**Remote-controlled tracked orchard air-blast sprayer**

**Who and why**
- Our buyer supplies machinery to fruit growers and spraying contractors. Their operators now sit in or beside the spray cloud.
- The machine works between tree rows while its operator stands well clear.
- Dealers do the servicing, with ordinary tools and catalogue wear parts.

**What it must do**
- Carry 300 litres of spray liquid, with no more than 5 litres left unpumped on level ground.
- Deliver at least 18 l/min at 25 bar. The liquid circuit must stand 34 bar.
- Throw spray 6 m to each side and over the row.
- Travel at 3.5 km/h or more while spraying.
- Work a six-hour day with no mains supply in the orchard. Refuelling on the spot is allowed.
- Obey a remote control from 200 m. If the link is lost, stop within 3 m and stop spraying.
- Hold still, full, on a 12 degree slope with the engine off.

**Limits**
- Length 2,700 mm, width 1,400 mm, height 1,200 mm, over everything.
- Dry mass 900 kg.
- Mean ground pressure 35 kPa when full.
- Ground clearance between the tracks 140 mm.

**Surroundings and interfaces**
- Wet soil, roots, dust, low branches, sun and crop chemicals.
- Moving parts out of reach to ISO 13857.
- 12 V electrics.
- Growers' own nozzles, on G1/4 swivel nuts.

**Volume, price and making**
- 200 machines a year.
- A low-to-middle price. Cost weighs more than looks or refinement.
- We are a steel fabrication shop. Tooling money covers simple forms and small moulds, not large steel moulds or press tools.
- Assembly is by hand, with a hoist.

## Design

**Where 300 litres can go**

Liquid is the largest load, so I place it first. The machine itself comes to about 730 kg dry by groups. A heavier piece-by-piece estimate gives 817 kg, and I use that for loads: full, 1,117 kg or 11.0 kN.

One tank above the engine would keep the machine narrow. The hood's top is at 904 mm, and a tank 500 mm wide and 1,400 mm long needs 430 mm more, so it ends above 1,330 mm. The limit is 1,200. I use two saddle tanks of 150 litres over the tracks, each 1,446 x 254 x 462 mm. Their outer faces are 1,190 mm apart and their tops at 920 mm. Each has a sump 33 mm deep at its outlet, so the pump leaves only about 2 litres in each.

Each tank stands in a folded 3 mm tray. Two arms under the tray run in to the deck wall and bolt to it, and its outer half stands on two posts from the track beam. The shelf reaches 568 mm past its front post. At 1,640 N for a full tank that is 1.12 N/mm x 568²/2 = 180 N m, or 78 MPa if the 40 x 25 x 2.5 mm bearer took it alone. The tray welded on top of it takes more than half, so jolts of 3 g stay below S235's yield.

**Soft ground and roots**

Two 170 mm belts with 1,090 mm on the ground give 10.96 kN / (2 x 0.17 x 1.09 m²) = 29.6 kPa. Wheels fixed to the frame would be cheaper, but on a root one wheel would lift its neighbours. I pair the six twin wheels of each side in three bogies that swing 10 degrees each way and then meet solid stops.

The track beams are 50 x 100 x 4 mm tube. If one beam hangs between its end bogies, 872 mm apart, with half the machine at its middle, it carries 5.5 kN x 0.872/4 = 1.2 kN m. On 26,800 mm³, with the tube's rounded corners, that is 45 MPa. The beams, cross members and folded deck are S235, sawn or laser-cut and welded, which suits our shop and needs no tooling.

Road wheels and idlers are iron castings, drafted 4 degrees and turned. They run on sealed 6204 bearings in hubs bored after welding. Their bosses end 58 mm from the middle of the belt. Bosses 10 mm longer would put nuts and axle ends 7 mm out beside it, only about 93 mm above the ground; these end 3 mm inside its edge, which is as far as the belt can shift on its lugs. Under weight alone the short boss doesn't loosen a wheel, since the nut's clamp holds it upright. Tightened to 100 N m beyond its own drag, the nut presses with 100 N m/(0.2 x 0.016 m) = 31 kN, and the wheel's 28 mm face lifts only above 31 kN x 5.3 mm = 164 N m. Half the machine on one bogie, with a twin wheel's share on the outer edge of one tread, gives 5.5 kN/2 x 33 mm = 91 N m. Side thrust in a turn acts 77 mm below the axle, and 0.95 kN of it would use up the rest. That thrust is still to be worked out, and the clamp made stronger if it is more. An idler slides in the beam's front end and is pushed out by an M16 screw. There is no recoil spring, so a blow on the track's nose goes straight into the screw and its lug. What they stand has to be worked out before release, and a spring added if a root can bend them. Three top rollers a side carry the upper run. The inner one keeps the guide lugs of a slack track off the tensioner.

**One engine for tracks, air and liquid**

The fan needs about 7 kW, an estimate still to be tested. The pump takes 30 l/min x 3.4 MPa = 1.7 kW. Climbing 12 degrees at 1.1 m/s takes 2.3 kN x 1.1 = 2.5 kW, and soft ground perhaps 1.2 kW more. That is 12.4 kW, or 15.5 kW with 80 per cent efficiency. Even on the level, at 9.9 kW, batteries for six hours would hold 59 kWh and weigh about 400 kg at 150 Wh/kg. In place of a 190 kg engine they bring the machine to over 1,000 kg, against the limit of 900. I buy a 20.6 kW single-cylinder diesel.

Hydraulic motors would steer more smoothly, but they add pumps, motors, an oil tank and a cooler. A bought crawler transaxle has gears, steering clutches, track brakes and a rear take-off in one case, so it wins on price. The engine drives it by a banded three-rib belt from a 148 mm to a 230 mm pulley. The belt's pitch line runs about 4.5 mm inside their rims, so with 2 per cent of slip the gearbox turns at about 1,355 r/min. After the gears the sprockets turn at 124 r/min, and 14 teeth x 38.7 mm x 124 gives 4.0 km/h. The engine slides 50 mm in slots to tension or free the belt.

**Air out, liquid out**

The fan, pump and their drives form one module, built on the bench and bolted behind the transaxle. Four fitted bolts locate it in holes reamed after welding. With about 100 kg acting 0.35 m behind them and 3 g jolts, the worst bolt takes 1,030 N m / 2 / 0.1 m = 5.2 kN and 0.7 kN of direct load, which makes 44 MPa on its 13 mm shank. Shims at the hitch and under the pillow blocks line the jack shaft up with the take-off.

An axial fan draws air in from the rear, and a spun cone turns it outward through a 107 mm gap between back plate and duct. The lowest 90 degrees are closed, since air blown at the soil is lost. The blades begin only about 12 mm inside the duct, so an open gap would let a hand reach them. Nine rings of 3 mm wire guard it, on fourteen flat bars welded to the duct's flange. The bars are 6 x 3 mm, since round wire would touch each ring at only one point and leave the welds too little to hold. The slot beside the duct is 5.5 mm wide and the next six are 7.5. Two of 9.5 mm follow, over 80 mm from the blades, and one of 10.5, over 100 mm away. The rings take 27 of the gap's 107 mm, and the bars 6 per cent of its length round the fan; what that costs in throw has to be tested. The twelve blades are glass-filled nylon: one small mould serves 2,400 blades a year. They are held in an aluminium hub by an M6 screw each and run 4 mm inside the duct at about 2,300 r/min.

Seven nozzles stand 27 degrees apart on a 14 x 2 mm stainless pipe. At 34 bar its hoop stress is 3.4 x 10/(2 x 2) = 8.5 MPa. Even five times that, beside the nipples' 8 mm holes, would be 43 MPa against a proof stress of about 200. The pump is a bought triplex: 42.4 cm³ a turn at 700 r/min gives 30 l/min.

**Stopping with nobody near**

Three 12 V actuators work the main clutch and both steering arms. The stop button, the key or a lost link drops every relay. The actuators then run to clutch open and tracks braked, and the engine stops. That needs current, so I add a spring-applied brake on the transaxle's countershaft, which grips without any. Its 80 N m x 44/14 = 251 N m acts at the sprockets' 86 mm pitch radius, which gives 2.9 kN at the tracks. It reaches them only through the steering clutches. If the supply fails while a steering actuator stands half-way, that track is neither driven nor braked, and I still have to solve that. So before release the safety brake must give way to one on each half shaft, behind its steering clutch; torque, room and cost have to be worked out.

A motor valve shuts the tanks off when spraying stops. A pump turning against that shut valve would run dry within a second, so an electromagnetic clutch drives it, fed through the valve's end switch. The pump turns only while the valve is fully open. It needs 27 N m, which is 16 N m at the jack shaft, against the clutch's 45.

The control box sits on the deck to the right, away from the belts, and its leads plug in. The loom runs along that side. The three hoses between tanks and valve have a wire spiral, for suction and for bends down to 50 mm. Each tank outlet has a cock, so the strainer can be opened with the tanks full, and a non-return flap, which keeps one tank from running into the other on a slope.

**Covers, assembly and service**

Hood and console are formed from 3 mm ASA sheet, which needs only a simple form. The tanks are rotomoulded HDPE for the same reason. The hood hinges at the nose and is held shut by two magnets. The belt guard, coupling guard and belt pan are 2 mm sheet, and nine M6 nuts release all three.

The frame is welded, reamed and painted first. Then come bogies, idlers and rollers, the transaxle with its brake, sprockets and tracks. Control box, engine, main belt, actuators, battery and shelves follow, and after them the fan module, tanks, hoses, console, guards and hood.

**How the brief comes out**

- Size: met, 2,413 x 1,263 x 1,048 mm over track, guard, strap ratchets and top nozzle, within 2,700 x 1,400 x 1,200. Tensioning the tracks can add 15 mm to the length.
- Dry mass: not shown yet. The heavier estimate, 817 kg, is within a tenth of the 900 allowed, and the second brake and the sheet covers come on top. They have to be added up, and the machine is to be weighed.
- Mean ground pressure: met, 29.6 kPa of the 35 allowed. The overhung fan module will load the rear more.
- Clearance: met, with over 160 mm between the tracks against 140. The road wheels' nuts are lower, but stay within the belts' width.
- Liquid: 300 litres met only on paper. Each tank reaches its 150 with the liquid standing in the filler neck, which leaves almost no air above it, and a moulded wall 1 mm thicker takes 2 litres away. The tanks must be made taller before release. The residue of about 4 litres is to be tested.
- Flow: the pump gives 30 l/min. I expect about 21 through the nozzles at 25 bar, to be tested. The 34 bar is met in the pipe by the sum above and in its hose, which is rated at 60 bar. The fittings are to be tested.
- Throw of 6 m: to be tested, with the outlet's guard on.
- Speed: met, 4.0 km/h against 3.5, with about 15.5 of the engine's 20.6 kW in use on a 12 degree climb.
- Six-hour day: met by refuelling. Consumption is to be tested.
- Remote control: the receiver is rated for 500 m. Range among trees and the 3 m stop are to be tested.
- Slope: to be tested. After an ordinary stop the steering clutches are open and the transaxle's own track brakes hold the machine; their torque isn't known yet. The safety brake is for a failed supply: 12 degrees asks 2.3 kN of its 2.9, as long as the steering clutches are engaged.
- 12 V and G1/4 nozzles: met.
- ISO 13857: missed. The tracks are open, and so is the main belt's pulley under the console's arch. The fan is guarded at its outlet and its inlet. The inlet guard's distance from the blades is still to be measured; on paper it is about 110 mm at their tips, where slots of 14 mm would ask for 120. So its rings stand closer there, and their 9 mm slots ask for 80. Further in, 18 mm slots ask for 120 and only just have it on paper; if they measure less, those rings must close up too. The main belt with both pulleys, the flywheel, which also dips through the deck, and the tracks where they run onto sprockets, idlers and rollers need sheet covers. Their shape round the sliding engine and the left tank's hose, and their room beside the tracks, have to be worked out. All this must be solved before release; until then, whoever starts the engine at the console must stand on the right, away from the main belt, and step clear before engaging the clutch by remote. Everyone else must keep away while the engine runs.
- Price: not costed.
- Service: bearings, bushes and belts are catalogue parts. Sprockets, road wheels, idlers and rollers also wear but are our own make: missed, unless catalogue ones are found or the buyer accepts our spares, which is still to be asked.
- Surroundings: wear by dust and wet soil, ageing in the sun, attack by crop chemicals and snagging on low branches are to be tested.

One more weak spot is the belts: they have only about 2 per cent of take-up, which length tolerance and stretch can use up. Before release the slots of engine, pump and jockey must be made longer; the room for that has to be checked.

Four changes asked for above are not in the model yet: it still has the single safety brake, the short slots and the low tanks, and it lacks the sheet covers.

design.py (build123d, millimetres) builds the pieces and their assembly, and ends with product, the parts list, where each made piece names the folder of its shop programs. Its other words: bodies: what moves as one, the first standing still; joins: how the copies of a body hold; joints: a tree, each at 0 in the pose drawn; stops: copies that meet at the end of a range; loops: pins that close a linkage; couples: gears, screws, belts and cables; cables: drawn only; order: each copy with the way it comes from, and how far; show: about six seconds of the product at work; carries: the load of its use; yearly: how many are made in a year; spec: the ratings, loads, sizes and flows of such a product; drives: what moves each axis; tools: tool points with their payload. Part 1 of 6:

FILE: design.py
"""Remote-controlled tracked orchard air-blast sprayer. +x points to the fan (rear), -y is the left side."""
from functools import cache
from math import acos, atan2, cos, degrees, hypot, pi, radians, sin, tan

from build123d import *


SIDES = (-1, 1)
FRONT, REAR, LEFT, RIGHT, DOWN, UP = (-1, 0, 0), (1, 0, 0), (0, -1, 0), (0, 1, 0), (0, 0, -1), (0, 0, 1)
CUT = Mode.SUBTRACT

# Fits on diameter, and lead-in chamfers
PRESS, SEAT_FIT, SLIP, RUN, WELD_GAP, LEAD_IN = 0.01, 0.02, 0.03, 0.06, 0.3, 0.8
SEAT_PLAY, END_FLOAT = 0.02, 0.4  # outer rings under a standing load slide in G7 seats, and float between their shoulders

# Standard parts
PITCH = {3: 0.5, 4: 0.7, 5: 0.8, 6: 1, 8: 1.25, 10: 1.5, 12: 1.75, 16: 2}
CLEAR = {3: 3.2, 4: 4.5, 5: 5.5, 6: 6.6, 8: 9, 10: 11, 12: 13.5, 16: 16.5}
HEX = {6: (10, 4, 5.2), 8: (13, 5.3, 6.8), 10: (16, 6.4, 8.4), 12: (18, 7.5, 10.8), 16: (24, 10, 14.8)}  # flats, head, nut
LOCK_WASHER = {6: (6.5, 10.8, 1.8), 8: (8.7, 16.6, 2.5), 10: (10.7, 21, 2.5), 12: (13, 25.4, 3.4)}  # DIN 25201 wedge-locking pairs
WHEEL_WASHER, PIVOT_WASHER, COVER_WASHER, THICK_WASHER = (17, 30, 3), (13, 24, 2.5), (6.4, 18, 1.6), (6.4, 17, 3)  # ISO 7089, ISO 7093, DIN 7349
CAP_NUT = {8: (12.5, 15, 11)}  # DIN 1587: dome, height, depth of thread
PIN_D, PIN_L, PIN_THREAD = 8, 25, 11  # ISO 7379 shoulder screws
STUD_IN, STUD_OUT = 7.5, 14  # DIN 939 studs M6
FITTED_D, FITTED_SHANK, FITTED_L = 13, 21.5, 42  # DIN 609 fitted bolts M12
WHEEL_BEARING, ROLLER_BEARING, FAN_BEARING = (20, 47, 14), (12, 32, 10), (30, 62, 16)  # 6204, 6201, 6206
KEY, DRIVE_KEY, AXLE_KEY, KEY_PROUD, KEYWAY_DEEP = (8, 7, 25), (8, 7, 45), (10, 8, 90), 3, 3.3  # DIN 6885
SECTION_A, SECTION_SPA, SECTION_B = (13, 15, 12, 8), (12.7, 15, 14, 10), (17, 19, 14, 10)  # ISO 4183 groove width, pitch and depth; depth of the belt's rib
FLANK = tan(radians(19))
G14, G34 = (13.16, 1.337), (26.44, 1.814)  # ISO 228 pipe threads

# Tracks and wheels
TRACK_Y, TRACK_W, TRACK_T, TRACK_LINKS, TRACK_PITCH = 395, 170, 10, 94, 38.7
GROUSER_H, GUIDE_H, GUIDE_W = 20, 14, 44
ROAD_D, ROAD_W, ROAD_PITCH = 154, 48, 218
ROAD_Z = GROUSER_H + TRACK_T + ROAD_D / 2
IDLER_X, IDLER_D, IDLER_W, IDLER_SPOKES = -800, 224, ROAD_W, 6  # idlers and road wheels guide the lugs with the same play
AXLE_X, AXLE_Z, AXLE_D = 620, 290, 35
SPROCKET_TEETH, SPROCKET_T, SPROCKET_Y, TOOTH_H = 14, 10, 43, 12
SPROCKET_D = round(SPROCKET_TEETH * TRACK_PITCH / pi - TRACK_T, 1)
SPROCKET_HUB_D, SPROCKET_HUB_L, SPROCKET_SEAT_D = 60, 98, 55
WHEEL_FACE, RIM_T, WEB, BOSS_FACE, CAST_DRAFT = 73, 10, (45, 53), 58, 4  # from the middle of the track; the axle ends stay within the belt's width
HUB_D, HUB_L, STUD_L, STUD_ROOT = 62, 80, 30, BOSS_FACE - 6
BOGIE_XS = (-2 * ROAD_PITCH, 0, 2 * ROAD_PITCH)
PIVOT_Z, PIVOT_D, PIVOT_TUBE_D, PIVOT_TUBE_L, BUSH_D, BUSH_FLANGE = 172, 20, 40, 115, 25, 3
BOGIE_T, BOGIE_SWING, LAND_XS, LAND_R = 10, 10, (31, 45), 5  # stop lands
HANGER_W, HANGER_L, HANGER_T, HANGER_R, HANGER_TOE, PIN_FLOAT = 142, 80, 10, 12, 30, 0.5
PIVOT_FLAT, PIVOT_STUD, PIVOT_HEAD, PIVOT_CENTRE = 8, 22, (38, 6), (8, 4)
ROLLER_XS, ROLLER_D, ROLLER_W, ROLLER_SPACER, SPACER_BORE, ROLLER_LIP, ROLLER_LIFT = (-200, 200), 74, 36, 12, 12.2, 8, 0.5
ROLLER_PLATE_T, ROLLER_PLATE_Z, ROLLER_BOLTS = 6, 270, [(x, z) for x in (-40, 40) for z in (-21, 21)]
INNER_ROLLER_X, ROLLER_SLOT = -450, (43, 12.5)

# Frame
BEAM_W, BEAM_H, BEAM_WALL, BEAM_Z, BEAM_X = 50, 100, 4, 275, (-600, 480)  # tube with its inside seam scarfed; the slide has 1 a side in it
BEAM_TOP, BEAM_UNDER = BEAM_Z + BEAM_H / 2, BEAM_Z - BEAM_H / 2
BEAM_IN, BEAM_OUT = TRACK_Y - BEAM_W / 2, TRACK_Y + BEAM_W / 2
BEAM_TUBE, SLIDE_TUBE, POST_TUBE, ARM_TUBE = (BEAM_W, BEAM_H, BEAM_WALL, 8), (40, 90, 3, 6), (40, 40, 3, 5), (40, 25, 2.5, 4)
POST_W, VENT_D, SLEEVE_WALL = POST_TUBE[0], 5, 2.5
CROSS_XS = (-560, -80, 400)
SLIDE_L, SLIDE_TRAVEL, TAKE_UP, LUG_T, LUG_X, TENSION_Z = 255, 55, 15, 15, -496, 347
SLIDE_X = BEAM_X[0] - SLIDE_TRAVEL
IDLER_ARM_T = 15
DECK_X, DECK_T = (-815, CROSS_XS[2] + BEAM_W / 2), 4
DECK_Z = BEAM_TOP + DECK_T
TAIL_Y, TAIL_T, TAIL_TOP = 266, 8, 82
AXLE_TUBE_D, AXLE_BOLTS = 64, [(x, z) for x in (-52, 52) for z in (-28, 28)]
HITCH_BOLTS, HITCH_SHIM = [(730, 345), (830, 345)], 2
CHANNEL_W, CHANNEL_H, CHANNEL_T, CHANNEL_X = 70, 50, 5, (CROSS_XS[0] + BEAM_W / 2, CROSS_XS[1] - BEAM_W / 2)  # engine bearers

# Shelves and tanks
TANK_X, TANK_Y, TANK_L, TANK_W, TANK_H, TANK_WALL = -115, 468, 1446, 254, 462, 8
SHOULDER_R, TANK_CORNER, TANK_END_R = 100, 15, 14
TRAY_L, TRAY_W, TRAY_H, TRAY_T, TRAY_Z = 1470, 264, 40, 3, 455
TANK_Z = TRAY_Z + TRAY_T
POST_XS, POST_Y, OUTRIGGER_Z, FOOT_T, FOOT_BOLTS = (-282, 115), 510, 250, 6, [(-14, 45), (14, 45)]
BEARER_Z, BEARER_L = TRAY_Z - ARM_TUBE[1] / 2, 1380
NECK_D, NECK_H, NECK_Y, NECK_R, MOUTH_D = 161, 52, 24, 12, 120
NECK_PITCH, THREAD_D, THREAD_W, THREAD_PLAY, RUN_OUT = 6, 168, 3, 0.6, (-14, -8)
LID_D, LID_BORE, LID_H, LID_WALL, LID_RIBS = 172, 163, 42, 3, 6
LID_TOP_D, LID_TOP_BORE, LID_TOP_H = 165, 160, 8
BASKET_D, BASKET_RIM, LID_SEAL, LID_GAP, BREATHER_D = 128, 2, 6, 4, 12  # the foam seal is squeezed into the gap
PORT_Z, PORT_D, PORT_FLANGE, PORT_THREAD, OUTLET_X = 500, 36, (46, 3), 16, 438
SUMP_L, SUMP_Y, SUMP_DEEP, SUMP_R, BLEND_R, COCK_REACH = 100, 5, 33, 18, 6, 56
OUTLET_Z = TANK_Z - SUMP_DEEP + TANK_CORNER + PORT_FLANGE[0] / 2
GASKET_T, SQUEEZE = 2, 0.2  # flat rubber seals lose this share of their thickness
PORT_FACE = PORT_FLANGE[1] + GASKET_T * (1 - SQUEEZE)
STRAP_XS, STRAP_W, STRAP_T, HOOK_Z, STUD_Z, HOOK_WIRE = (-425, 425), 32, 1.5, 552, 482, 6

# Engine and transaxle
CRANK_X, CRANK_H, ENGINE_SLIDE = -320, 175, (-20, 30)  # forward tensions the main belt, rearward frees it
CRANK_Z = DECK_Z + CRANK_H
ENGINE_YS, ENGINE_FOOT = (-50, 110), 175
ENGINE_BOLTS = [(x, y) for x in (-150, 150) for y in ENGINE_YS]
PUSH_X, PUSH_H, PUSH_L = -100, 16, 80  # the screw that pushes the engine forward
FLYWHEEL_D, FLYWHEEL_Y, PILOT_D, FLYWHEEL_BOLT_R = 424, (-170, -95), 40, 35
HOPPER_X, HOPPER_D, COLLAR_Z, EXHAUST = -45, 135, (839, 896), (170, -115)
SHIELD_X, SHIELD_Y, SHIELD_H, SHIELD_T, SHIELD_SCREWS = (-45, 245), (-202, -168, -88), 200, 2, [(0, -188), (170, -188)]
MAIN_BELT_Y, ENGINE_PULLEY_D, CLUTCH_D, CLUTCH_Z, PULLEY_FLOOR = -210, 148, 230, 495, 15
CASE_X, CASE_HALF, CASE_TOP, COUNTER = (465, 740), 85, 570, (560, 390)
BRAKE_D, BRAKE_Y, BRAKE_L, BRAKE_BOLT_R, BRAKE_HUB = 165, 102, 66, 72.5, (2, 32)  # size 14 spring-applied brake
SELECTOR_Z, SELECTOR_H, SELECTOR_SWING = 615, 55, 10
GEAR_LEVER, RANGE_LEVER, PTO_LEVER, PTO_BLADE_X = (625, 0), (515, -66), (515, -14), 484
GEAR_KNOB_Z, RANGE_KNOB_Z, KNOB_D, KNOB_FLAT, PTO_LEVER_TOP, PTO_LEVER_T = 796, 782, 40, 17, 850, 6
LEVER_D, LEVER_STUD = 14, 20
ARM_X, ARM_Y, ARM_L, ARM_T = 490, 120, 80, 12
ARMS = [(-1, 520, 1), (1, 520, 1), (-1, 470, -1)]  # side, height and sense of the steering and clutch arms
ACTUATOR_L, ACTUATOR_STROKE, STIFFENER_X, STIFFENER_L = 206, 40, 229, 540
ACTUATOR_X, FORK_W, FORK_GAP = ARM_X - ACTUATOR_L, PIN_L - 0.2, ARM_T + 0.6

# Hood and console
COVER_T, COVER_Z, COVER_HALF, COVER_TOP, COVER_DRAFT, COVER_EDGE, CROWN_R = 3, 540, 284, 904, 3, 45, 1400
WAIST_Z, TUMBLE, WAIST_R = 715, 24, 200
NOSE_X, SEAM_X, SEAM_W, BROW_X, TAIL_X = -830, 135, 12, 392, 810
DESK_X, DESK_Z, DESK_FALL = 400, 750, 6
DASH_X, DASH_Z, DASH_HALF, DASH_LEAN = 408, 810, 160, 4
DIAL_Y, KEY_Y, START_Y, DIAL_D, BUTTON_D = -62, 10, 62, 50, 22
RECESS_HALF, RECESS_Z, RECESS_DEEP, VENT = 185, 598, 22, (230, 26, 632)
THROTTLE, STOP_BUTTON, RECEIVER, DESK_SCREWS = (592, -90), (700, 165), (730, 105), [(482, -122), (482, 122)]
DESK_SLOTS = [(*GEAR_LEVER, 84, 84), (*RANGE_LEVER, 18, 66), (PTO_BLADE_X, PTO_LEVER[1], 14, 116), (520, -170, 96, 16)]
ARCH_X, ARCH_Z, ARCH_R, OPENING, OPENING_R = (465, 760), 660, 110, 150, 15
WALL_Y = COVER_HALF - COVER_T  # outside of the deck's side walls
COVER_SCREW_XS, COVER_SCREW_Z, TAIL_SCREW_Y, TAIL_SCREW_Z = (200, 390), 570, 100, 552
STAY_T, STAY_HALF, STAY_BOLTS = 3, TAIL_SCREW_Y + 12, [(695, -50), (695, 50)]
HINGE_Y, HINGE_Z, HINGE_REACH, HINGE_T, HINGE_PLAY, LEAF_T, LEAF_SCREWS = 190, 570, 35, 8, 2, 6, (28, 52)
CATCH_X, CATCH_Y, MAGNET_D, MAGNET_H, CATCH_T, STRIKE_T = 45, 260, 22, 6, 6, 3

# Fan carrier and drive
CARRIER_Z, CARRIER_Y, CARRIER_XS, UPRIGHT_TOP = 355, 345, (920, 1080), 1000
BED_X, BED_Y, BED_T = (845, 1104), (-321, 135), 12
BED_Z = CARRIER_Z + POST_W / 2 + BED_T
BLOCK_XS, BLOCK_H, BLOCK_BOLT_Y, BLOCK_FOOT, INSERT_SCREW_Z = (875, 1068), 36.5, 52.5, 15, 15.5  # UCP205
PACKER_T, BLOCK_SHIM, COUPLING_X, COUPLING_L = 12, 2, 804, 79.4
BLOCK_Z = BED_Z + PACKER_T + BLOCK_SHIM
JACK_Z, JACK_D, JACK_X = BLOCK_Z + BLOCK_H, 25, (806, 1144)
PULLEY_W, PULLEY_HUB_D, PULLEY_HUB_L, PUMP_BELT_X, FAN_BELT_X = 36, 50, 18, 1022, 1126
SET_SCREW_Z, COUPLING_KEY = (PULLEY_W + PULLEY_HUB_L) / 2, 19
PUMP_DRIVE_D, PUMP_PULLEY_D, FAN_DRIVE_D, FAN_PULLEY_D = 128, 210, 188, 98
JOCKEY, JOCKEY_D, JOCKEY_SLOT, BELT_BACK = (72, 578), 90, (55, 115), 3
PUMP, PUMP_SLIDE, PUMP_BOLTS = Vector(910, -175, 490), 20, [(x, y) for x in (-48, 52) for y in (-115, 35)]
VALVE_X, VALVE_Y, MANIFOLD_Z, U_BOLT_ZS, U_BOLT_SPAN, FITTING_D = 903, -490, 488, (456, 378), 40, 34
BRACKET_T, HITCH_T, END_PLATE_T, CARRIER_TUBE = 6, 12, 6, (40, 40, 4, 6)
EYE_Y, EYE_Z = -514, 353
WINDOW_HALF, WINDOW_Y, BAY_X, BAY_HALVES = 24, (-285, 100), 944, (40, 70)  # the bed's window, and its bay under the pump clutch

# Pump clutch; its z runs forward from the middle of the pump belt
FRICTION_D, FRICTION_Z, COIL_D, COIL_Z, QUILL_D, QUILL_END, QUILL_SCREW_Z, QUILL_KEY_Z = 115, 28, 104, (46, 60), 35, 76, 68, 59
SPIGOT_D, DRIVE_FLOOR, DRIVE_RECESS_D, DRIVE_SCREW_R, DRIVE_SCREWS = 52, 27, 94, 36, 4
TORQUE_PIN, TORQUE_TAB, COIL_LEAD = (-62, 68), (10, 13), (58, 55)  # y and z of pin and lead; the tab's faces over the bed

# Guards of the fan and pump drives
CASING_T, CASING_BEND, CASING_FOOT, CASING_STUD, CASING_HOLE, CASING_GAP = 2, 2.5, 24, 15, 8, 2  # foot and stud from the wall's inside
CASING_X, CASING_RIGHT, CASING_TOP = PUMP_BELT_X - 27, 140, 742
CASING_R, CASING_SLOPE = 112, 35
CASING_LEFT = PUMP.Y - PUMP_SLIDE / 2 - CASING_R
HUB_SLOT_R, FILLER_T = 25, 4
TUNNEL_X, TUNNEL_HALF, TUNNEL_TOP, CASE_NOTCH, HOSE_NOTCH = (745, 893), 76, 505, (11, 35), (35, 31)
PAN_X, PAN_Z, PAN_NOTCH, BEAD_ROOM = (942, 1159), 330, (978, 360), 5
CASING_STUDS = [(1088, CASING_LEFT - CASING_STUD), *((x, CASING_RIGHT + CASING_STUD) for x in (1018, 1088))]
TUNNEL_STUDS = [(833, s * (TUNNEL_HALF + CASING_STUD)) for s in SIDES]
PAN_STUDS = [(x, y) for x in (992, 1042) for y in (CASING_LEFT - CASING_STUD, CASING_RIGHT + CASING_STUD)]
GROMMET_BORE, GROMMET_NECK, GROMMET_D, GROMMET_LIP = 5, 8, 14, 2

# Fan
FAN_Z, PLATE_X, PLATE_T, PLATE_W, PLATE_Z, PLATE_R, RIM_BAR = 672, 1162, 3, 824, (328, 1043), 100, (3, 15)
PLATE_BOLTS = [(s * CARRIER_Y, z) for s in SIDES for z in (390, 675, 960)]
BRIDGE_T, HOUSING_D, HOUSING_L, HOUSING_FLANGE, HOUSING_BOLT_R, HOUSING_SPIGOT = 8, 80, 123, (138, 14), 56, 76
DUCT_D, DUCT_T, DUCT_X, FLANGE_D, FLANGE_T, BOLT_R, RODS, ROD_D, ROD_STUD = 570, 2, (1272, 1445), 622, 3, 299, 6, 16, 15
BAFFLE, DUCT_SEAM = 90, 0.1  # degrees of the closed bottom sector and of the weld gap
CONE_D, CONE_FOOT, CONE_TOP, CONE_H, CONE_T, CONE_BEND, CONE_BOLT_R = 400, 350, 130, 70, 1.5, 8, 189
ROTOR_X, ROTOR_D, ROTOR_W, ROTOR_L = 1322, 186, 38, 68
BLADES, BLADE_PITCH, BLADE_TIP, BLADE_CHORDS, BLADE_T, CAMBER_R = 12, 35, 279, (62, 104), 3, 160
SHANK_D, SHANK_R, BLADE_BOLT_R, SOCKET_R = 20, 56, 76, 55
GUARD_WIRE, SPOKE_WIRE, SPOKE_SPAN, GUARD_RISE, GUARD_SLOPE, GUARD_KNEE, SPOKE_START, SPOKE_BEND = 3, 4, 14, 20, 30, 252, 26, 8
RING_RS, GUARD_DISC = (60, 81, 102, 123, 144, 165, 186, 207, 228, 249, 260, 270, 280), (80, 22, 2)
OUTLET_RINGS = (7, 17.5, 28, 38.5, 49, 59.5, 70, 82.5, 95)  # ahead of the duct; the slots widen with their distance from the blades
OUTLET_RING_R, OUTLET_BAR_W, OUTLET_BAR_ANGLES = (DUCT_D + WELD_GAP + GUARD_WIRE) / 2, 6, range(-130, 131, 20)
PIPE_D, PIPE_WALL, PIPE_R, PIPE_LEG, TAB_T, NOZZLES, NOZZLE_STEP, NIPPLE_HOLE = 14, 2, 320, 14, 3, 7, 27, 8
PIPE_X = DUCT_X[0] - TAB_T - PIPE_D / 2
NOZZLE_ANGLES = [(k - NOZZLES // 2) * NOZZLE_STEP for k in range(NOZZLES)]
SUCTION_HOSE, RETURN_HOSE, SPRAY_HOSE, BARB_L = (25, 19), (19, 13), (15, 8), 20
STRAINER_X, STRAINER_PAD, BOWL_X, STRAINER_BOLT_XS, CROSSING = 716, 50, 64, (48, 80), (205, 345)
HOSE_RUN, HOLDER_T, HOLDER_TAB = Vector(925, 60, BED_Z + SUCTION_HOSE[0] / 2 + 1), 1, 25  # the suction hose crosses the bed under the pump

# Electrics
BATTERY_X, BATTERY, BATTERY_LEDGE, LEDGE_NOTCH, CLAMP_Y, CLAMP_W, CLAMP_T = -712, (175, 242, 190), 19, 60.2, 150, 59, 3  # EN 50342 case L2
BOX_AT, BOX, BOX_WALL, BOX_FEET = Vector(150, 210, DECK_Z), (240, 120, 85), 3, [(x, y) for x in (-45, 45) for y in (-30, 30)]
BOX_LID_H, BOX_SCREWS = 15, [(x, y) for x in (-113, 113) for y in (-53, 53)]
PLUG_THREAD, PLUG_L, PLUG_PITCH, PLUG_ZS = (20, 1.5), 60, 32, (22, 56)
BOX_PLUGS = {"engine": (-1, -1, 1), "dash": (-1, 1, 1), "main clutch": (1, -1, 0), "left steering": (1, 0, 0), "right steering": (1, 1, 0),
             "brake": (1, -1, 1), "receiver": (1, 0, 1), "module": (1, 1, 1), "supply": (-1, 1, 0)}  # end, column and row
MODULE_SOCKET, SOCKET_BLOCK = Vector(738, BOX_AT.Y + PLUG_PITCH, 400), 30
HOLDER_H, LOOM_XS, DASH_RUN, STOP_RUN_Z = PLUG_ZS[0], (366, 388, 410), (305, 470), 636
BOARD, BOARD_Z, BOARD_HOLES = (190, 100, 1.6), 14, [(x, y) for x in (-76, 0, 76) for y in (-45, 45)]
HEADERS = {"supply": (-49, 26), "dash": (-81, -25), "engine": (-57, -25), "module": (-30, -22), "brake": (-16, -25), "receiver": (60, -40),
           "left steering": (9, -25), "main clutch": (42, -25), "right steering": (75, -25)}  # their middles on the board
HEADER_H, SOCKET_BACK, POLE_PITCH = 13, 12, 7.2


# ---------------------------------------------------------------- features that many pieces share

def at(point, axis=UP, across=None):
    """The place whose z runs along axis; x runs across, by default along the machine."""
    axis = Vector(axis).normalized()
    across = Vector(across or (RIGHT if abs(axis.X) > 0.7 else REAR))
    return Location(Plane(point, x_dir=across - axis * across.dot(axis), z_dir=axis))


def polar(radius, angle):
    return radius * cos(radians(angle)), radius * sin(radians(angle))


def bolt_circle(radius, count, first=90):
    return [polar(radius, first + 360 * k / count) for k in range(count)]


def block(xs, ys, zs, radius=0, mode=Mode.ADD):
    with BuildPart(mode=Mode.PRIVATE) as lump:
        with Locations(tuple(sum(span) / 2 for span in (xs, ys, zs))):
            Box(*(abs(b - a) for a, b in (xs, ys, zs)))
        if radius:
            fillet(lump.edges(), radius)
    add(lump.part, mode=mode)


def rod(diameter, start, axis, length, mode=Mode.ADD):
    with Locations(at(start, axis)):
        Cylinder(diameter / 2, length, align=(Align.CENTER, Align.CENTER, Align.MIN), mode=mode)


def hexagon(flats, start, axis, length, mode=Mode.ADD):
    with BuildSketch(Plane(at(start, axis))) as section:
        RegularPolygon(flats / 2, 6, major_radius=False)
    extrude(section.sketch, length, mode=mode)


def outline(points, plane=Plane.XY):
    """A sketch through points (x, y) or (x, y, corner radius)."""
    corners = [p[:2] for p in points]
    if sum(a[0] * b[1] - a[1] * b[0] for a, b in zip(corners, corners[1:] + corners[:1])) < 0:
        corners.reverse()
    with BuildSketch(plane) as shape:
        Polygon(*corners, align=None)
        for x, y, radius in (p for p in points if len(p) == 3):
            fillet(shape.vertices().sort_by_distance((x, y, 0))[0], radius)
    return shape.sketch


def turned(points, lead_in=LEAD_IN, place=Location(), mode=Mode.ADD):
    """Revolves (diameter, z) points about z; square outside corners get a lead-in chamfer."""
    corners = [Vector(d / 2, z) for d, z in points]
    sense = sum(a.cross(b).Z for a, b in zip(corners, corners[1:] + corners[:1]))
    section = []
    for a, b, c in zip(corners[-1:] + corners, corners, corners[1:] + corners[:1]):
        back, on = a - b, c - b
        size = min(lead_in, 0.4 * back.length, 0.4 * on.length)
        if b.X > 0 and size > 0.25 and on.normalized().cross(back.normalized()).Z * sense / abs(sense) > 0.999:
            section += [b + back.normalized() * size, b + on.normalized() * size]
        else:
            section.append(b)
    revolve(place * outline([(p.X, p.Y) for p in section], Plane.XZ), Axis.Z.located(place), mode=mode)


def plate(sketch, thickness, holes=(), slots=()):
    """A flat piece about z = 0 with holes (x, y, diameter) and slots (x, y, length, width, angle)."""
    with BuildSketch() as blank:
        add(sketch)
        for x, y, diameter in holes:
            with Locations((x, y)):
                Circle(diameter / 2, mode=CUT)
        for x, y, length, width, angle in slots:
            with Locations((x, y)):
                SlotOverall(length, width, rotation=angle, mode=CUT)
    extrude(blank.sketch, thickness / 2, both=True)


def disc(diameter):
    with BuildSketch() as shape:
        Circle(diameter / 2)
    return shape.sketch


def panel(xs, ys, radius, plane=Plane.XY):
    return outline([(xs[0], ys[0], radius), (xs[1], ys[0], radius), (xs[1], ys[1], radius), (xs[0], ys[1], radius)], plane)


def folded(points, thickness, radius, plane):
    """The section of a folded sheet: one face runs through points, the metal lies to their left."""
    line = [Vector(p) for p in points]
    normals = [Vector(0, 0, 1).cross(b - a).normalized() for a, b in zip(line, line[1:])]
    near, far = [], []
    for p, before, after in zip(line, normals[:1] + normals, normals + normals[-1:]):
        q, turn = p + (before + after) * (thickness / (1 + before.dot(after))), before.cross(after).Z
        radii = [(), ()] if abs(turn) < 1e-6 else [(radius + thickness,), (radius,)][::1 if turn > 0 else -1]
        near.append((p.X, p.Y, *radii[0]))
        far.append((q.X, q.Y, *radii[1]))
    return outline(near + far[::-1], plane)


def box_tube(section, length):
    """Rectangular tube from z = 0 up."""
    width, height, wall, corner = section
    with BuildSketch() as ring:
        RectangleRounded(width, height, corner)
        RectangleRounded(width - 2 * wall, height - 2 * wall, corner - wall, mode=CUT)
    extrude(ring.sketch, length)


def tangent(a, b):
    """Direction of the outward normal of the straight run from circle a (x, y, radius) to circle b."""
    return degrees(atan2(b[1] - a[1], b[0] - a[0]) - acos((a[2] - b[2]) / hypot(b[0] - a[0], b[1] - a[1])))


def wrap(circles, grow=0, plane=Plane.XY):
    """The area inside a band led anticlockwise round circles; a negative radius presses on its back."""
    circles = [(x, y, r + grow) for x, y, r in circles]
    on = lambda circle, angle: Vector(circle[:2]) + Vector(polar(circle[2], angle))
    with BuildSketch(plane) as area:
        with BuildLine():
            for a, b, c in zip(circles[-1:] + circles, circles, circles[1:] + circles[:1]):
                start, end = tangent(a, b), tangent(b, c)
                span = (end - start) % 360 - 360 * (b[2] < 0)
                ThreePointArc(on(b, start), on(b, start + span / 2), on(b, end))
                Line(on(b, end), on(c, end))
        make_face()
    return area.sketch


def threaded_end(size, shoulder, length, way=1, pitch=None):
    """Points of a threaded end, from its shoulder through the relief groove to the tip."""
    pitch = pitch or PITCH[size]
    root, relief = size - 1.5 * pitch, shoulder + way * (4 if pitch > 1.5 else 3)
    return [(root, shoulder), (root, relief), (size, relief + way * 0.75 * pitch), (size, shoulder + way * (length - 0.75 * pitch)), (root, shoulder + way * length)]


def tapped_end(size, face, depth, way):
    """Points of a blind tapped hole on the axis, from its mouth to the drill's point."""
    core, floor = round(size - PITCH[size] + 0.01, 1), face + way * (depth + 4 * PITCH[size])
    return [(size, face), (size, face + way * depth), (core, face + way * (depth + 0.1)), (core, floor), (0, floor + way * 0.3 * core)]


def both_ends(points):
    return [(d, -z) for d, z in points[::-1]] + points


def mouth(bore, face, stock):
    """Points of the lead-in of a bore, which is larger by the stock that the bore still has."""
    size = LEAD_IN + stock / 2
    return [(bore, face - size), (bore + 2 * size, face)]


def grooves(diameter, section, count, middle=0):
    """Points of V-belt grooves, with z rising."""
    width, pitch, depth, _ = section
    floor = width / 2 - depth * FLANK
    return [(diameter - 2 * sink, middle + (k - (count - 1) / 2) * pitch + z) for k in range(count) for sink, z in ((0, -width / 2), (depth, -floor), (depth, floor), (0, width / 2))]


def keyway(bore, key, zs):
    block((0, bore / 2 + KEYWAY_DEEP), (-key[0] / 2, key[0] / 2), zs, mode=CUT)


def key_seat(shaft, key, z):
    with BuildSketch(Plane(key_place(shaft, key, z))) as seat:
        SlotOverall(key[2], key[0])
    extrude(seat.sketch, key[1], mode=CUT)


def key_place(shaft, key, z):
    return at((shaft / 2 + KEY_PROUD - key[1], 0, z), REAR, UP)


def swept(path, diameter, bore=0):
    with BuildSketch(Plane(path @ 0, z_dir=path % 0)) as section:
        Circle(diameter / 2)
        if bore:
            Circle(bore / 2, mode=CUT)
    sweep(section.sketch, path)


# ---------------------------------------------------------------- standard parts

def make_bolt(size, length):
    with BuildPart() as bolt:
        hexagon(HEX[size][0], (0, 0, 0), UP, HEX[size][1])
        turned([(0, 0), (size, 0), (size, 0.6 - length), (size - 1.2, -length), (0, -length)], 0)
    return bolt.part


def make_fitted_bolt():
    with BuildPart() as bolt:
        add(make_bolt(12, FITTED_L))
        turned([(0, 0), (FITTED_D, 0), (FITTED_D, 1 - FITTED_SHANK), (12, -FITTED_SHANK), (0, -FITTED_SHANK)], 0)
    return bolt.part


def make_button_screw(size, length):
    with BuildPart() as screw:
        turned([(0, 0.55 * size), (0.8 * size, 0.55 * size), (1.45 * size, 0.33 * size), (1.75 * size, 0.08 * size), (1.75 * size, 0), (size, 0), (size, 0.6 - length), (size - 1.2, -length), (0, -length)], 0)
        hexagon(size // 2 + 1, (0, 0, 0.2 * size), UP, size, CUT)
    return screw.part


def make_cap_screw(size, length):
    with BuildPart() as screw:
        turned([(0, size), (1.5 * size + 1, size), (1.5 * size + 1, 0), (size, 0), (size, -length), (0, -length)], 0.3)
        hexagon(min(max(size - 1, 2.5), 6), (0, 0, size / 2), UP, size, CUT)
    return screw.part


def make_set_screw(size, length):
    with BuildPart() as screw:
        turned([(0, 0), (size, 0), (size, -length), (0, -length)], 0.6)
        hexagon(size / 2, (0, 0, 0), DOWN, size / 2, CUT)
    return screw.part


def make_stud(size):
    with BuildPart() as stud:
        turned([(0, -STUD_IN), (size, -STUD_IN), (size, STUD_OUT), (0, STUD_OUT)], 0.6)
    return stud.part


def make_shoulder_screw(length):
    with BuildPart() as screw:
        turned([(0, 5.5), (13, 5.5), (13, 0), (PIN_D - RUN, 0), (PIN_D - RUN, -length), (6, -length), (6, -length - PIN_THREAD), (0, -length - PIN_THREAD)], 0.3)
        hexagon(4, (0, 0, 2), UP, 4, CUT)
    return screw.part


def make_nut(size, flats, height):
    with BuildPart() as nut:
        hexagon(flats, (0, 0, 0), UP, height)
        rod(size, (0, 0, 0), UP, height, CUT)
    return nut.part


def make_lock_nut(size):
    flats, _, height = HEX[size]
    with BuildPart() as nut:
        add(make_nut(size, flats, height))
        turned([(size, height), (0.94 * flats, height), (0.8 * flats, height + 0.3 * size), (size, height + 0.3 * size)], 0)
    return nut.part


def make_cap_nut(size):
    flats, _, height = HEX[size]
    dome, top, depth = CAP_NUT[size]
    with BuildPart() as nut:
        hexagon(flats, (0, 0, 0), UP, height)
        revolve(outline([(0, 0), (dome / 2, 0), (dome / 2, top, dome / 2 - 0.5), (0, top)], Plane.XZ), Axis.Z)
        rod(size, (0, 0, 0), UP, depth, CUT)
    return nut.part


def make_ring(bore, outside, thickness):
    with BuildPart() as ring:
        turned([(bore, 0), (outside, 0), (outside, thickness), (bore, thickness)], 0.3 if thickness > 8 else 0)
    return ring.part


def make_inner_ring(bore, outside, width):
    return make_ring(bore, bore + 0.32 * (outside - bore), width)


def make_outer_ring(bore, outside, width):
    return make_ring(bore + 0.32 * (outside - bore) + 0.1, outside, width)


def make_key(width, height, length):
    with BuildPart() as key:
        with BuildSketch():
            SlotOverall(length, width)
        extrude(amount=height)
    return key.part


def make_v_belt(circles, section, ribs):
    """A banded V-belt in the xy plane, round the rims of its pulleys."""
    width, pitch, _, depth = section
    path, edge = wrap(circles).face().outer_wire(), ((ribs - 1) * pitch + width) / 2
    run = path.edges().sort_by(SortBy.LENGTH)[-1]
    out = (run % 0).cross(Vector(UP))
    out *= 1 if out.dot(run @ 0 - path.center(CenterOf.MASS)) > 0 else -1
    rib = ((0.5, -width / 2), (0, -width / 2), (-depth, depth * FLANK - width / 2), (-depth, width / 2 - depth * FLANK), (0, width / 2), (0.5, width / 2))
    points = [(h, (k - (ribs - 1) / 2) * pitch + z) for k in range(ribs) for h, z in rib][1:-1] + [(BELT_BACK, edge), (BELT_BACK, -edge)]
    with BuildPart() as belt:
        sweep(outline(points, Plane(run @ 0, x_dir=out, z_dir=run % 0)), path)
    return belt.part


# ---------------------------------------------------------------- frame and shelves

def make_tube(section, length):
    with BuildPart() as tube:
        box_tube(section, length)
    return tube.part


def make_vented_tube(section, length):
    """A tube that welding closes at both ends."""
    with BuildPart() as tube:
        box_tube(section, length)
        rod(VENT_D, (0, 0, length / 2), LEFT, section[1], CUT)  # vent
    return tube.part


SLEEVE_D = {bolt: CLEAR[bolt] + 2 * SLEEVE_WALL for bolt in (8, 10)}
BEAM_HOLES = [(x + dx, ROLLER_PLATE_Z + dz, SLEEVE_D[8]) for x in ROLLER_XS for dx, dz in ROLLER_BOLTS] + [(x + dx, OUTRIGGER_Z + dz, SLEEVE_D[10]) for x in POST_XS for dx, dz in FOOT_BOLTS]


def make_track_beam():
    with BuildPart() as beam:
        box_tube(BEAM_TUBE, BEAM_X[1] - BEAM_X[0])
        for x, z, diameter in BEAM_HOLES:
            rod(diameter, (-BEAM_W, z - BEAM_Z, x - BEAM_X[0]), REAR, 2 * BEAM_W, CUT)
    return beam.part


def tube_sleeve(bolt, length):
    """Keeps a through bolt from crushing its tube; its welds are dressed flush"""
    with BuildPart() as sleeve:
        rod(SLEEVE_D[bolt], (0, 0, 0), UP, length)
        rod(CLEAR[bolt], (0, 0, 0), UP, length, CUT)
    return sleeve.part


def make_bracket_sleeve():
    return tube_sleeve(8, BEAM_W)


def make_outrigger_sleeve():
    return tube_sleeve(10, BEAM_W)


def make_cross_member():
    return make_vented_tube(BEAM_TUBE, 2 * BEAM_IN)


def make_deck():
    """Folded tub under the engine, its top face at z = 0, with two ears that lean in with the console's walls"""
    top, ear, ears = COVER_Z - DECK_Z, COVER_SCREW_Z + 18, (COVER_SCREW_XS[0] - 25, COVER_SCREW_XS[1] + 25)
    half = [(WALL_Y, -DECK_T), (WALL_Y, top), (WALL_Y - lean(ear), ear - DECK_Z)]
    slide, middle = ENGINE_SLIDE[1] - ENGINE_SLIDE[0], sum(ENGINE_SLIDE) / 2
    with BuildPart() as deck:
        extrude(folded([(-y, z) for y, z in half[::-1]] + half, DECK_T, 5, Plane.YZ.offset(DECK_X[0])), DECK_X[1] - DECK_X[0])
        extrude(outline([(DECK_X[0], 70), (DECK_X[0] + 100, top - 4, 20), (ears[0], top - 4), (ears[0], 400), (DECK_X[0], 400)], Plane.XZ), 400, both=True, mode=CUT)
        block((ears[1], DECK_X[1]), (-400, 400), (70, 400), mode=CUT)
        with BuildSketch():
            add(panel((CRANK_X + ENGINE_SLIDE[0] - 128, CRANK_X + ENGINE_SLIDE[1] + 128), (FLYWHEEL_Y[0] - 8, FLYWHEEL_Y[1] + 8), 10))
            with Locations([(CRANK_X + middle + x, y) for x, y in ENGINE_BOLTS]):
                SlotCenterToCenter(slide, CLEAR[12])
            with Locations((EXHAUST[0] + middle, EXHAUST[1])):
                SlotCenterToCenter(slide, 48)
            with Locations([(BATTERY_X, s * CLAMP_Y) for s in SIDES]):
                Circle(CLEAR[8] / 2)
            with Locations([(BOX_AT.X + x, BOX_AT.Y + y) for x, y in BOX_FEET]):
                Circle(CLEAR[5] / 2)
            with Locations(SHIELD_SCREWS):
                Circle(CLEAR[6] / 2)
        extrude(amount=-DECK_T, mode=CUT)
        for x, z in [(x + dx, BEARER_Z + dz) for x in POST_XS for dx, dz in FOOT_BOLTS]:
            rod(CLEAR[10], (x, -400, z - DECK_Z), RIGHT, 800, CUT)
        for point, way in SIDE_STUDS:  # the console's studs drop into open slots
            with BuildSketch(Plane(at(point - Vector(0, 0, DECK_Z), way, UP))) as slot:
                SlotCenterPoint((14, 0), (30, 0), 8)
            extrude(slot.sketch, -20, mode=CUT)
    return deck.part


def make_deck_stiffener():
    """Lies under the toes of the actuator posts"""
    return make_tube(POST_TUBE, STIFFENER_L)


def make_engine_bearer():
    """Channel under a row of engine bolts, from one cross member to the next; open below for the spanner"""
    half = CHANNEL_W / 2
    with BuildPart() as bearer:
        extrude(folded([(half, -CHANNEL_H), (half, 0), (-half, 0), (-half, -CHANNEL_H)], CHANNEL_T, CHANNEL_T, Plane.YZ.offset(CHANNEL_X[0] - CRANK_X)), CHANNEL_X[1] - CHANNEL_X[0])
        with BuildSketch():
            with Locations([(sum(ENGINE_SLIDE) / 2 + x, 0) for x, _ in ENGINE_BOLTS[::2]]):
                SlotCenterToCenter(ENGINE_SLIDE[1] - ENGINE_SLIDE[0], CLEAR[12])
        extrude(amount=-CHANNEL_T, mode=CUT)
    return bearer.part


def make_push_lug():
    """The nut of the screw that tensions the main belt"""
    with BuildPart() as lug:
        plate(outline([(-25, -PUSH_H), (25, -PUSH_H), (25, 18, 12), (-25, 18, 12)]), LUG_T, [(0, 0, 12)])
    return lug.part


def make_heat_shield():
    """Screens the main belt and the covers from the silencer"""
    foot, wall, roof = SHIELD_Y
    with BuildPart() as shield:
        extrude(folded([(foot, 0), (wall, 0), (wall, SHIELD_H), (roof, SHIELD_H)], SHIELD_T, SHIELD_T + 0.5, Plane.YZ.offset(SHIELD_X[0])), SHIELD_X[1] - SHIELD_X[0])
        for x, y in SHIELD_SCREWS:
            rod(CLEAR[6], (x, y, 0), UP, SHIELD_T, CUT)
    return shield.part


def make_tail_plate():
    """Carries an axle tube of the transaxle, and the fan module behind it, in holes that are reamed on the welded frame. The origin is on the axle."""
    front, slot, rear = DECK_X[1] - AXLE_X, AXLE_TUBE_D / 2 + 0.5, HITCH_BOLTS[1][0] + 20 - AXLE_X
    toe = [(front, BEAM_UNDER - AXLE_Z), (front - BEAM_W, BEAM_UNDER - AXLE_Z), (front - BEAM_W, -95, 8)]  # reaches under the cross member
    edge = [*toe, (75, -120, 40), (rear, 25, 15), (rear, TAIL_TOP, 10), (85, TAIL_TOP, 10), (70, 50, 10), (-85, 50, 20), (front, BEAM_TOP - 8 - AXLE_Z)]
    with BuildPart() as tail:
        plate(outline(edge), TAIL_T, [(x, z, CLEAR[10]) for x, z in AXLE_BOLTS] + [(x - AXLE_X, z - AXLE_Z, FITTED_D) for x, z in HITCH_BOLTS], [(0, 50, 100 + 2 * slot, 2 * slot, 90)])
    return tail.part


def make_shelf_tray():
    """One tray serves both sides: its notches for drain and sump stand at both ends."""
    relief = 3 * TRAY_T
    channel = lambda half, plane: folded([(-half, TRAY_H), (-half, 0), (half, 0), (half, TRAY_H)], TRAY_T, TRAY_T, plane)
    with BuildPart() as tray:
        extrude(channel(TRAY_W / 2, Plane.YZ), TRAY_L / 2 - relief, both=True)
        extrude(channel(TRAY_L / 2, Plane.XZ), TRAY_W / 2 - relief, both=True)
        extrude(panel((-33, 33), (18, 80), 4, Plane.YZ), TRAY_L, both=True, mode=CUT)
        for s in SIDES:
            middle, room = s * (OUTLET_X - TANK_X), BLEND_R + 6
            extrude(panel((middle - SUMP_L / 2 - room, middle + SUMP_L / 2 + room), (SUMP_Y - room, TRAY_W), SUMP_R), TRAY_H, mode=CUT)
        for x in STRAP_XS:
            rod(6 + WELD_GAP, (x, -TRAY_W, STUD_Z - TRAY_Z), RIGHT, 2 * TRAY_W, CUT)
    return tray.part


def make_shelf_bearer():
    return make_tube(ARM_TUBE, BEARER_L)


def make_shelf_arm():
    return make_vented_tube(ARM_TUBE, POST_Y - POST_W / 2 - WALL_Y - FOOT_T)


def make_shelf_post():
    return make_vented_tube(POST_TUBE, TRAY_Z - ARM_TUBE[1] - OUTRIGGER_Z - POST_W / 2)


def make_outrigger():
    return make_tube(POST_TUBE, POST_Y + POST_W / 2 - BEAM_OUT - FOOT_T)


def make_shelf_foot():
    with BuildPart() as foot:
        plate(panel((-29, 29), (-25, 62), 5), FOOT_T, [(x, z, CLEAR[10]) for x, z in FOOT_BOLTS])
    return foot.part


def make_strap_stud():
    with BuildPart() as stud:
        turned([(0, -TRAY_T), (6, -TRAY_T), (6, 0), (8, 0), (8, HOOK_WIRE + 1.5), (14, HOOK_WIRE + 1.5), (14, 11), (0, 11)], 0)
    return stud.part


# ---------------------------------------------------------------- running gear

ROAD_XS = [x + s * ROAD_PITCH / 2 for x in BOGIE_XS for s in SIDES]
TRACK_PATH = [(ROAD_XS[0], ROAD_Z, ROAD_D / 2), (ROAD_XS[-1], ROAD_Z, ROAD_D / 2), (AXLE_X, AXLE_Z, SPROCKET_D / 2), (IDLER_X, AXLE_Z, IDLER_D / 2)]


def roller_z(x):
    """The top rollers are set to press into the upper run, so that they carry it."""
    run, rise = polar(1, tangent(*TRACK_PATH[2:]))
    return AXLE_Z + ROLLER_LIFT + ((SPROCKET_D - ROLLER_D) / 2 - (x - AXLE_X) * run) / rise


def make_track():
    """Endless belt with a grouser on every link, a guide lug on every other, and two rows of sprocket holes. The teeth bear on the steel bar that each grouser is moulded round."""
    line = wrap(TRACK_PATH, TRACK_T / 2).face().outer_wire()
    first, middle = line.param_at_point((AXLE_X + (SPROCKET_D + TRACK_T) / 2, AXLE_Z)), line.center(CenterOf.MASS)

    def links(phase, every=1):
        for k in range(0, TRACK_LINKS, every):
            u = (first + (k + phase) / TRACK_LINKS) % 1
            along = line % u
            along *= 1 if along.cross(line @ u - middle).Z > 0 else -1
            yield Location(line @ u, (0, 0, degrees(atan2(along.Y, along.X))))

    tip, guide = TRACK_T / 2 + GROUSER_H, -TRACK_T / 2 - GUIDE_H
    with BuildPart() as track:
        with BuildSketch():
            add(wrap(TRACK_PATH, TRACK_T))
            add(wrap(TRACK_PATH), mode=CUT)
            with Locations(*links(0.5)):
                Polygon((-8, 0), (8, 0), (6, tip), (-6, tip), align=None)
        extrude(amount=TRACK_W / 2, both=True)
        with BuildSketch():
            with Locations(*links(0.5, 2)):
                Polygon((-6, guide), (6, guide), (12, 0), (-12, 0), align=None)
        extrude(amount=GUIDE_W / 2, both=True)
        with BuildSketch(*(Plane.XY.offset(s * SPROCKET_Y - SPROCKET_T / 2 - 2) for s in SIDES)):
            with Locations(*links(0)):
                Rectangle(19, TRACK_T + 4)
        extrude(amount=SPROCKET_T + 4, mode=CUT)
    return track.part


def wheel_section(diameter, width, stock=0):
    """Dished wheel, z measured from the middle of the track. With stock: the casting, drafted from the web."""
    draft = 2 * tan(radians(CAST_DRAFT))
    inner, outer, nose, face = WHEEL_FACE - width - stock, WHEEL_FACE + stock, HUB_L / 2 - stock, BOSS_FACE + stock
    dish = lambda z: diameter - 2 * RIM_T - 4 + draft * max(WEB[0] - z, z - WEB[1])
    tread = [(diameter + 2 * stock, inner), (diameter + 2 * stock + 2, WEB[0]), (diameter + 2 * stock, outer)] if stock else [(diameter, inner), (diameter, outer)]
    bore = 0 if stock else WHEEL_BEARING[0]
    return [(bore, nose), (28 - stock, nose), (34, WEB[0]), (dish(WEB[0]), WEB[0]), (dish(inner), inner), *tread,
            (dish(outer), outer), (dish(WEB[1]), WEB[1]), (42, WEB[1]), (38 - stock / 2, face), (bore, face)]


def cast_wheel(diameter, width, spokes=0, stock=0):
    with BuildPart() as wheel:
        turned(wheel_section(diameter, width, stock), 0 if stock else LEAD_IN)
        fillet([e for e in wheel.edges().filter_by(GeomType.CIRCLE) if round(e.arc_center.Z, 3) in WEB and e.radius < diameter / 2], 3)
        for k in range(spokes):
            window = lambda z, grow: Rot(0, 0, 360 * k / spokes) * wrap([(42, 0, 10), (78, -20, 10), (78, 20, 10)], grow, Plane.XY.offset(z))
            loft([window(WEB[0], 0), window(WEB[1], 0.6)], mode=CUT)
    return wheel.part


def make_road_wheel():
    return cast_wheel(ROAD_D, ROAD_W)


def make_idler_wheel():
    return cast_wheel(IDLER_D, IDLER_W, IDLER_SPOKES)


def make_wheel_hub(stock=0):
    """Holds the two sealed 6204 bearings of a twin wheel. Its seats keep stock until it is welded in, and are then bored."""
    seat, shoulder = WHEEL_BEARING[1] + SEAT_PLAY - stock, HUB_L / 2 - WHEEL_BEARING[2] - END_FLOAT / 2
    with BuildPart() as hub:
        turned(both_ends([(41, shoulder), (seat, shoulder), *mouth(seat, HUB_L / 2, stock), (HUB_D, HUB_L / 2)]))
    return hub.part


def make_wheel_axle():
    """Live axle: each nut, on its washer, clamps a wheel and a bearing's inner ring against a shoulder."""
    bore, shoulder, end = WHEEL_BEARING[0], HUB_L / 2 - WHEEL_BEARING[2], STUD_ROOT
    half = [(bore + 5, shoulder), (bore + PRESS, shoulder), (bore + PRESS, HUB_L / 2 - 1), (bore - SLIP, HUB_L / 2), (bore - SLIP, end), *threaded_end(16, end, STUD_L), (0, end + STUD_L)]
    with BuildPart() as axle:
        turned(both_ends(half), 0.5)
    return axle.part


HANGER_H = BEAM_UNDER - PIVOT_Z

def make_bogie_arm():
    """At each end of the swing a sloping land on its top edge lies flat against the hanger."""
    drop, swing = ROAD_Z - PIVOT_Z, radians(BOGIE_SWING)
    lands = [(s * x, (HANGER_H - HANGER_T - LAND_R - x * sin(swing)) / cos(swing), LAND_R) for s in SIDES for x in LAND_XS]
    with BuildPart() as arm:
        plate(wrap([(s * ROAD_PITCH / 2, drop, HUB_D / 2 + 11) for s in SIDES] + sorted(lands, reverse=True)), BOGIE_T,
              [(s * ROAD_PITCH / 2, drop, HUB_D + WELD_GAP) for s in SIDES] + [(0, 0, PIVOT_TUBE_D + WELD_GAP)], [(0, drop, 100, 36, 0)])
    return arm.part


def make_bogie_hanger():
    """The hole in its inner leg has a flat, which keeps the pin from turning."""
    half, leg = HANGER_W / 2, HANGER_L / 2
    with BuildPart() as hanger:
        extrude(folded([(half, -HANGER_TOE), (half, HANGER_H), (-half, HANGER_H), (-half, -HANGER_TOE)], HANGER_T, HANGER_R, Plane.YZ), leg, both=True)
        fillet(hanger.edges().filter_by(Axis.Y).group_by(Axis.Z)[0], leg - 4)
        rod(PIVOT_D, (0, 0, 0), LEFT, HANGER_W, CUT)
        with BuildSketch(Plane.XZ):
            Circle(PIVOT_D / 2 + 0.1)
            split(bisect_by=Plane.YZ.offset(PIVOT_FLAT + 0.15), keep=Keep.BOTTOM)
        extrude(amount=-HANGER_W, mode=CUT)
    return hanger.part


def make_hanger_gusset():
    """Props the hanger's overhang against the side of the beam"""
    reach = (HANGER_W - BEAM_W) / 2 - HANGER_R - HANGER_T
    with BuildPart() as gusset:
        plate(outline([(0, 0), (reach, 0), (reach, 12, 5), (10, 80, 5), (0, 80)]), BOGIE_T)
    return gusset.part


def make_pivot_tube():
    with BuildPart() as tube:
        turned(both_ends([(BUSH_D, PIVOT_TUBE_L / 2), (PIVOT_TUBE_D, PIVOT_TUBE_L / 2)]))
    return tube.part


def make_pivot_bush():
    with BuildPart() as bush:
        turned([(PIVOT_D, -22), (BUSH_D + 0.04, -22), (BUSH_D + 0.04, 0), (32, 0), (32, BUSH_FLANGE), (PIVOT_D, BUSH_FLANGE)], 0.4)
    return bush.part


def make_pivot_pin():
    """Its flat stands in the hanger's inner leg. The nut tightens on its shoulder, and leaves the legs free."""
    end, (head, top), (centre, deep) = -HANGER_W - PIN_FLOAT, PIVOT_HEAD, PIVOT_CENTRE
    with BuildPart() as pin:
        turned([(0, top), (head, top), (head, 0), (PIVOT_D - RUN, 0), (PIVOT_D - RUN, end), *threaded_end(12, end, PIVOT_STUD, -1), (0, end - PIVOT_STUD)], 0.4)
        turned([(0, top - deep), (centre, top - deep + 0.3 * centre), (centre, top), (0, top)], 0, mode=CUT)
        block((PIVOT_FLAT, PIVOT_D), (-PIVOT_D, PIVOT_D), (end, end + HANGER_T + 2 * PIN_FLOAT), mode=CUT)
    return pin.part


def make_idler_slide():
    return make_tube(SLIDE_TUBE, SLIDE_L)


def make_slide_head():
    """Closes the slide, and is the nut of the tension screw."""
    with BuildPart() as head:
        plate(panel((-BEAM_W / 2, BEAM_W / 2), (-BEAM_H / 2, TENSION_Z - BEAM_Z + 22), 6), LUG_T, [(0, TENSION_Z - BEAM_Z, 16)])
    return head.part


def make_idler_arm():
    root, boss, middle = SLIDE_X - LUG_T - IDLER_X, HUB_D / 2 + 11, BEAM_Z - AXLE_Z
    with BuildPart() as arm:
        plate(outline([(-boss, -boss, boss - 4), (root, middle - 42), (root, middle + 42), (-boss, boss, boss - 4)]), IDLER_ARM_T, [(0, 0, HUB_D + WELD_GAP)])
    return arm.part


def make_tension_lug():
    with BuildPart() as lug:
        plate(outline([(-21, BEAM_TOP - TENSION_Z), (21, BEAM_TOP - TENSION_Z), (21, 21, 15), (-21, 21, 15)]), LUG_T, [(0, 0, 16.3)])
    return lug.part


def make_sprocket_disc():
    root = SPROCKET_D / 2
    with BuildPart() as sprocket:
        with BuildSketch(mode=Mode.PRIVATE) as toothed:
            Circle(root)
            with PolarLocations(0, SPROCKET_TEETH):
                add(outline([(root - 3, -9.5), (root + TOOTH_H, -4.5, 3), (root + TOOTH_H, 4.5, 3), (root - 3, 9.5)]))
        plate(toothed.sketch, SPROCKET_T, [(0, 0, SPROCKET_SEAT_D + WELD_GAP)])
    return sprocket.part


def make_sprocket_hub(stock=0):
    """Its bore keeps stock until the discs are welded on, and is then bored and broached."""
    end, shoulder = SPROCKET_HUB_L / 2, SPROCKET_Y - SPROCKET_T / 2
    with BuildPart() as hub:
        turned(both_ends([(SPROCKET_HUB_D, shoulder), (SPROCKET_SEAT_D, shoulder), (SPROCKET_SEAT_D, end), *mouth(AXLE_D - stock, end, stock)[::-1]]))
        keyway(AXLE_D, AXLE_KEY, (-end, end))
    return hub.part


def make_roller_bracket():
    """Its fork ends below the guide lugs of the upper run."""
    middle = roller_z(0) - ROLLER_PLATE_Z
    half = [(52, -34, 6), (52, 34, 10), (22, 58, 10), (22, middle + 13, 8)]
    with BuildPart() as bracket:
        plate(outline(half + [(-x, z, r) for x, z, r in half[::-1]]), ROLLER_PLATE_T, [(x, z, CLEAR[8]) for x, z in ROLLER_BOLTS], [(0, middle + 10, *ROLLER_SLOT, 90)])
    return bracket.part


def make_roller_fork():
    """Welded to the beam's inner side, ahead of the gusset. Its roller keeps a slack track's guide lugs off the tensioner"""
    middle = roller_z(INNER_ROLLER_X) - BEAM_TOP
    edge = [(-62, -45, 6), (-2, -45, 6), (-2, -14, 6), (22, 0, 10), (22, middle + 13, 8), (-22, middle + 13, 8), (-22, 14, 10), (-62, -10, 10)]
    with BuildPart() as fork_plate:
        plate(outline(edge), ROLLER_PLATE_T, slots=[(0, middle + 10, *ROLLER_SLOT, 90)])
    return fork_plate.part


def plain_roller(diameter):
    """Runs on two 6201 bearings."""
    seat, lip = ROLLER_BEARING[1] - SEAT_FIT, 27
    with BuildPart() as roller:
        turned([(lip, 0), (diameter, 0), (diameter, ROLLER_W), (seat, ROLLER_W), (seat, ROLLER_LIP), (lip, ROLLER_LIP)])
    return roller.part


def make_roller():
    """Carries the track's upper run."""
    return plain_roller(ROLLER_D)


def make_roller_spacer():
    return make_ring(SPACER_BORE, 18, ROLLER_SPACER)
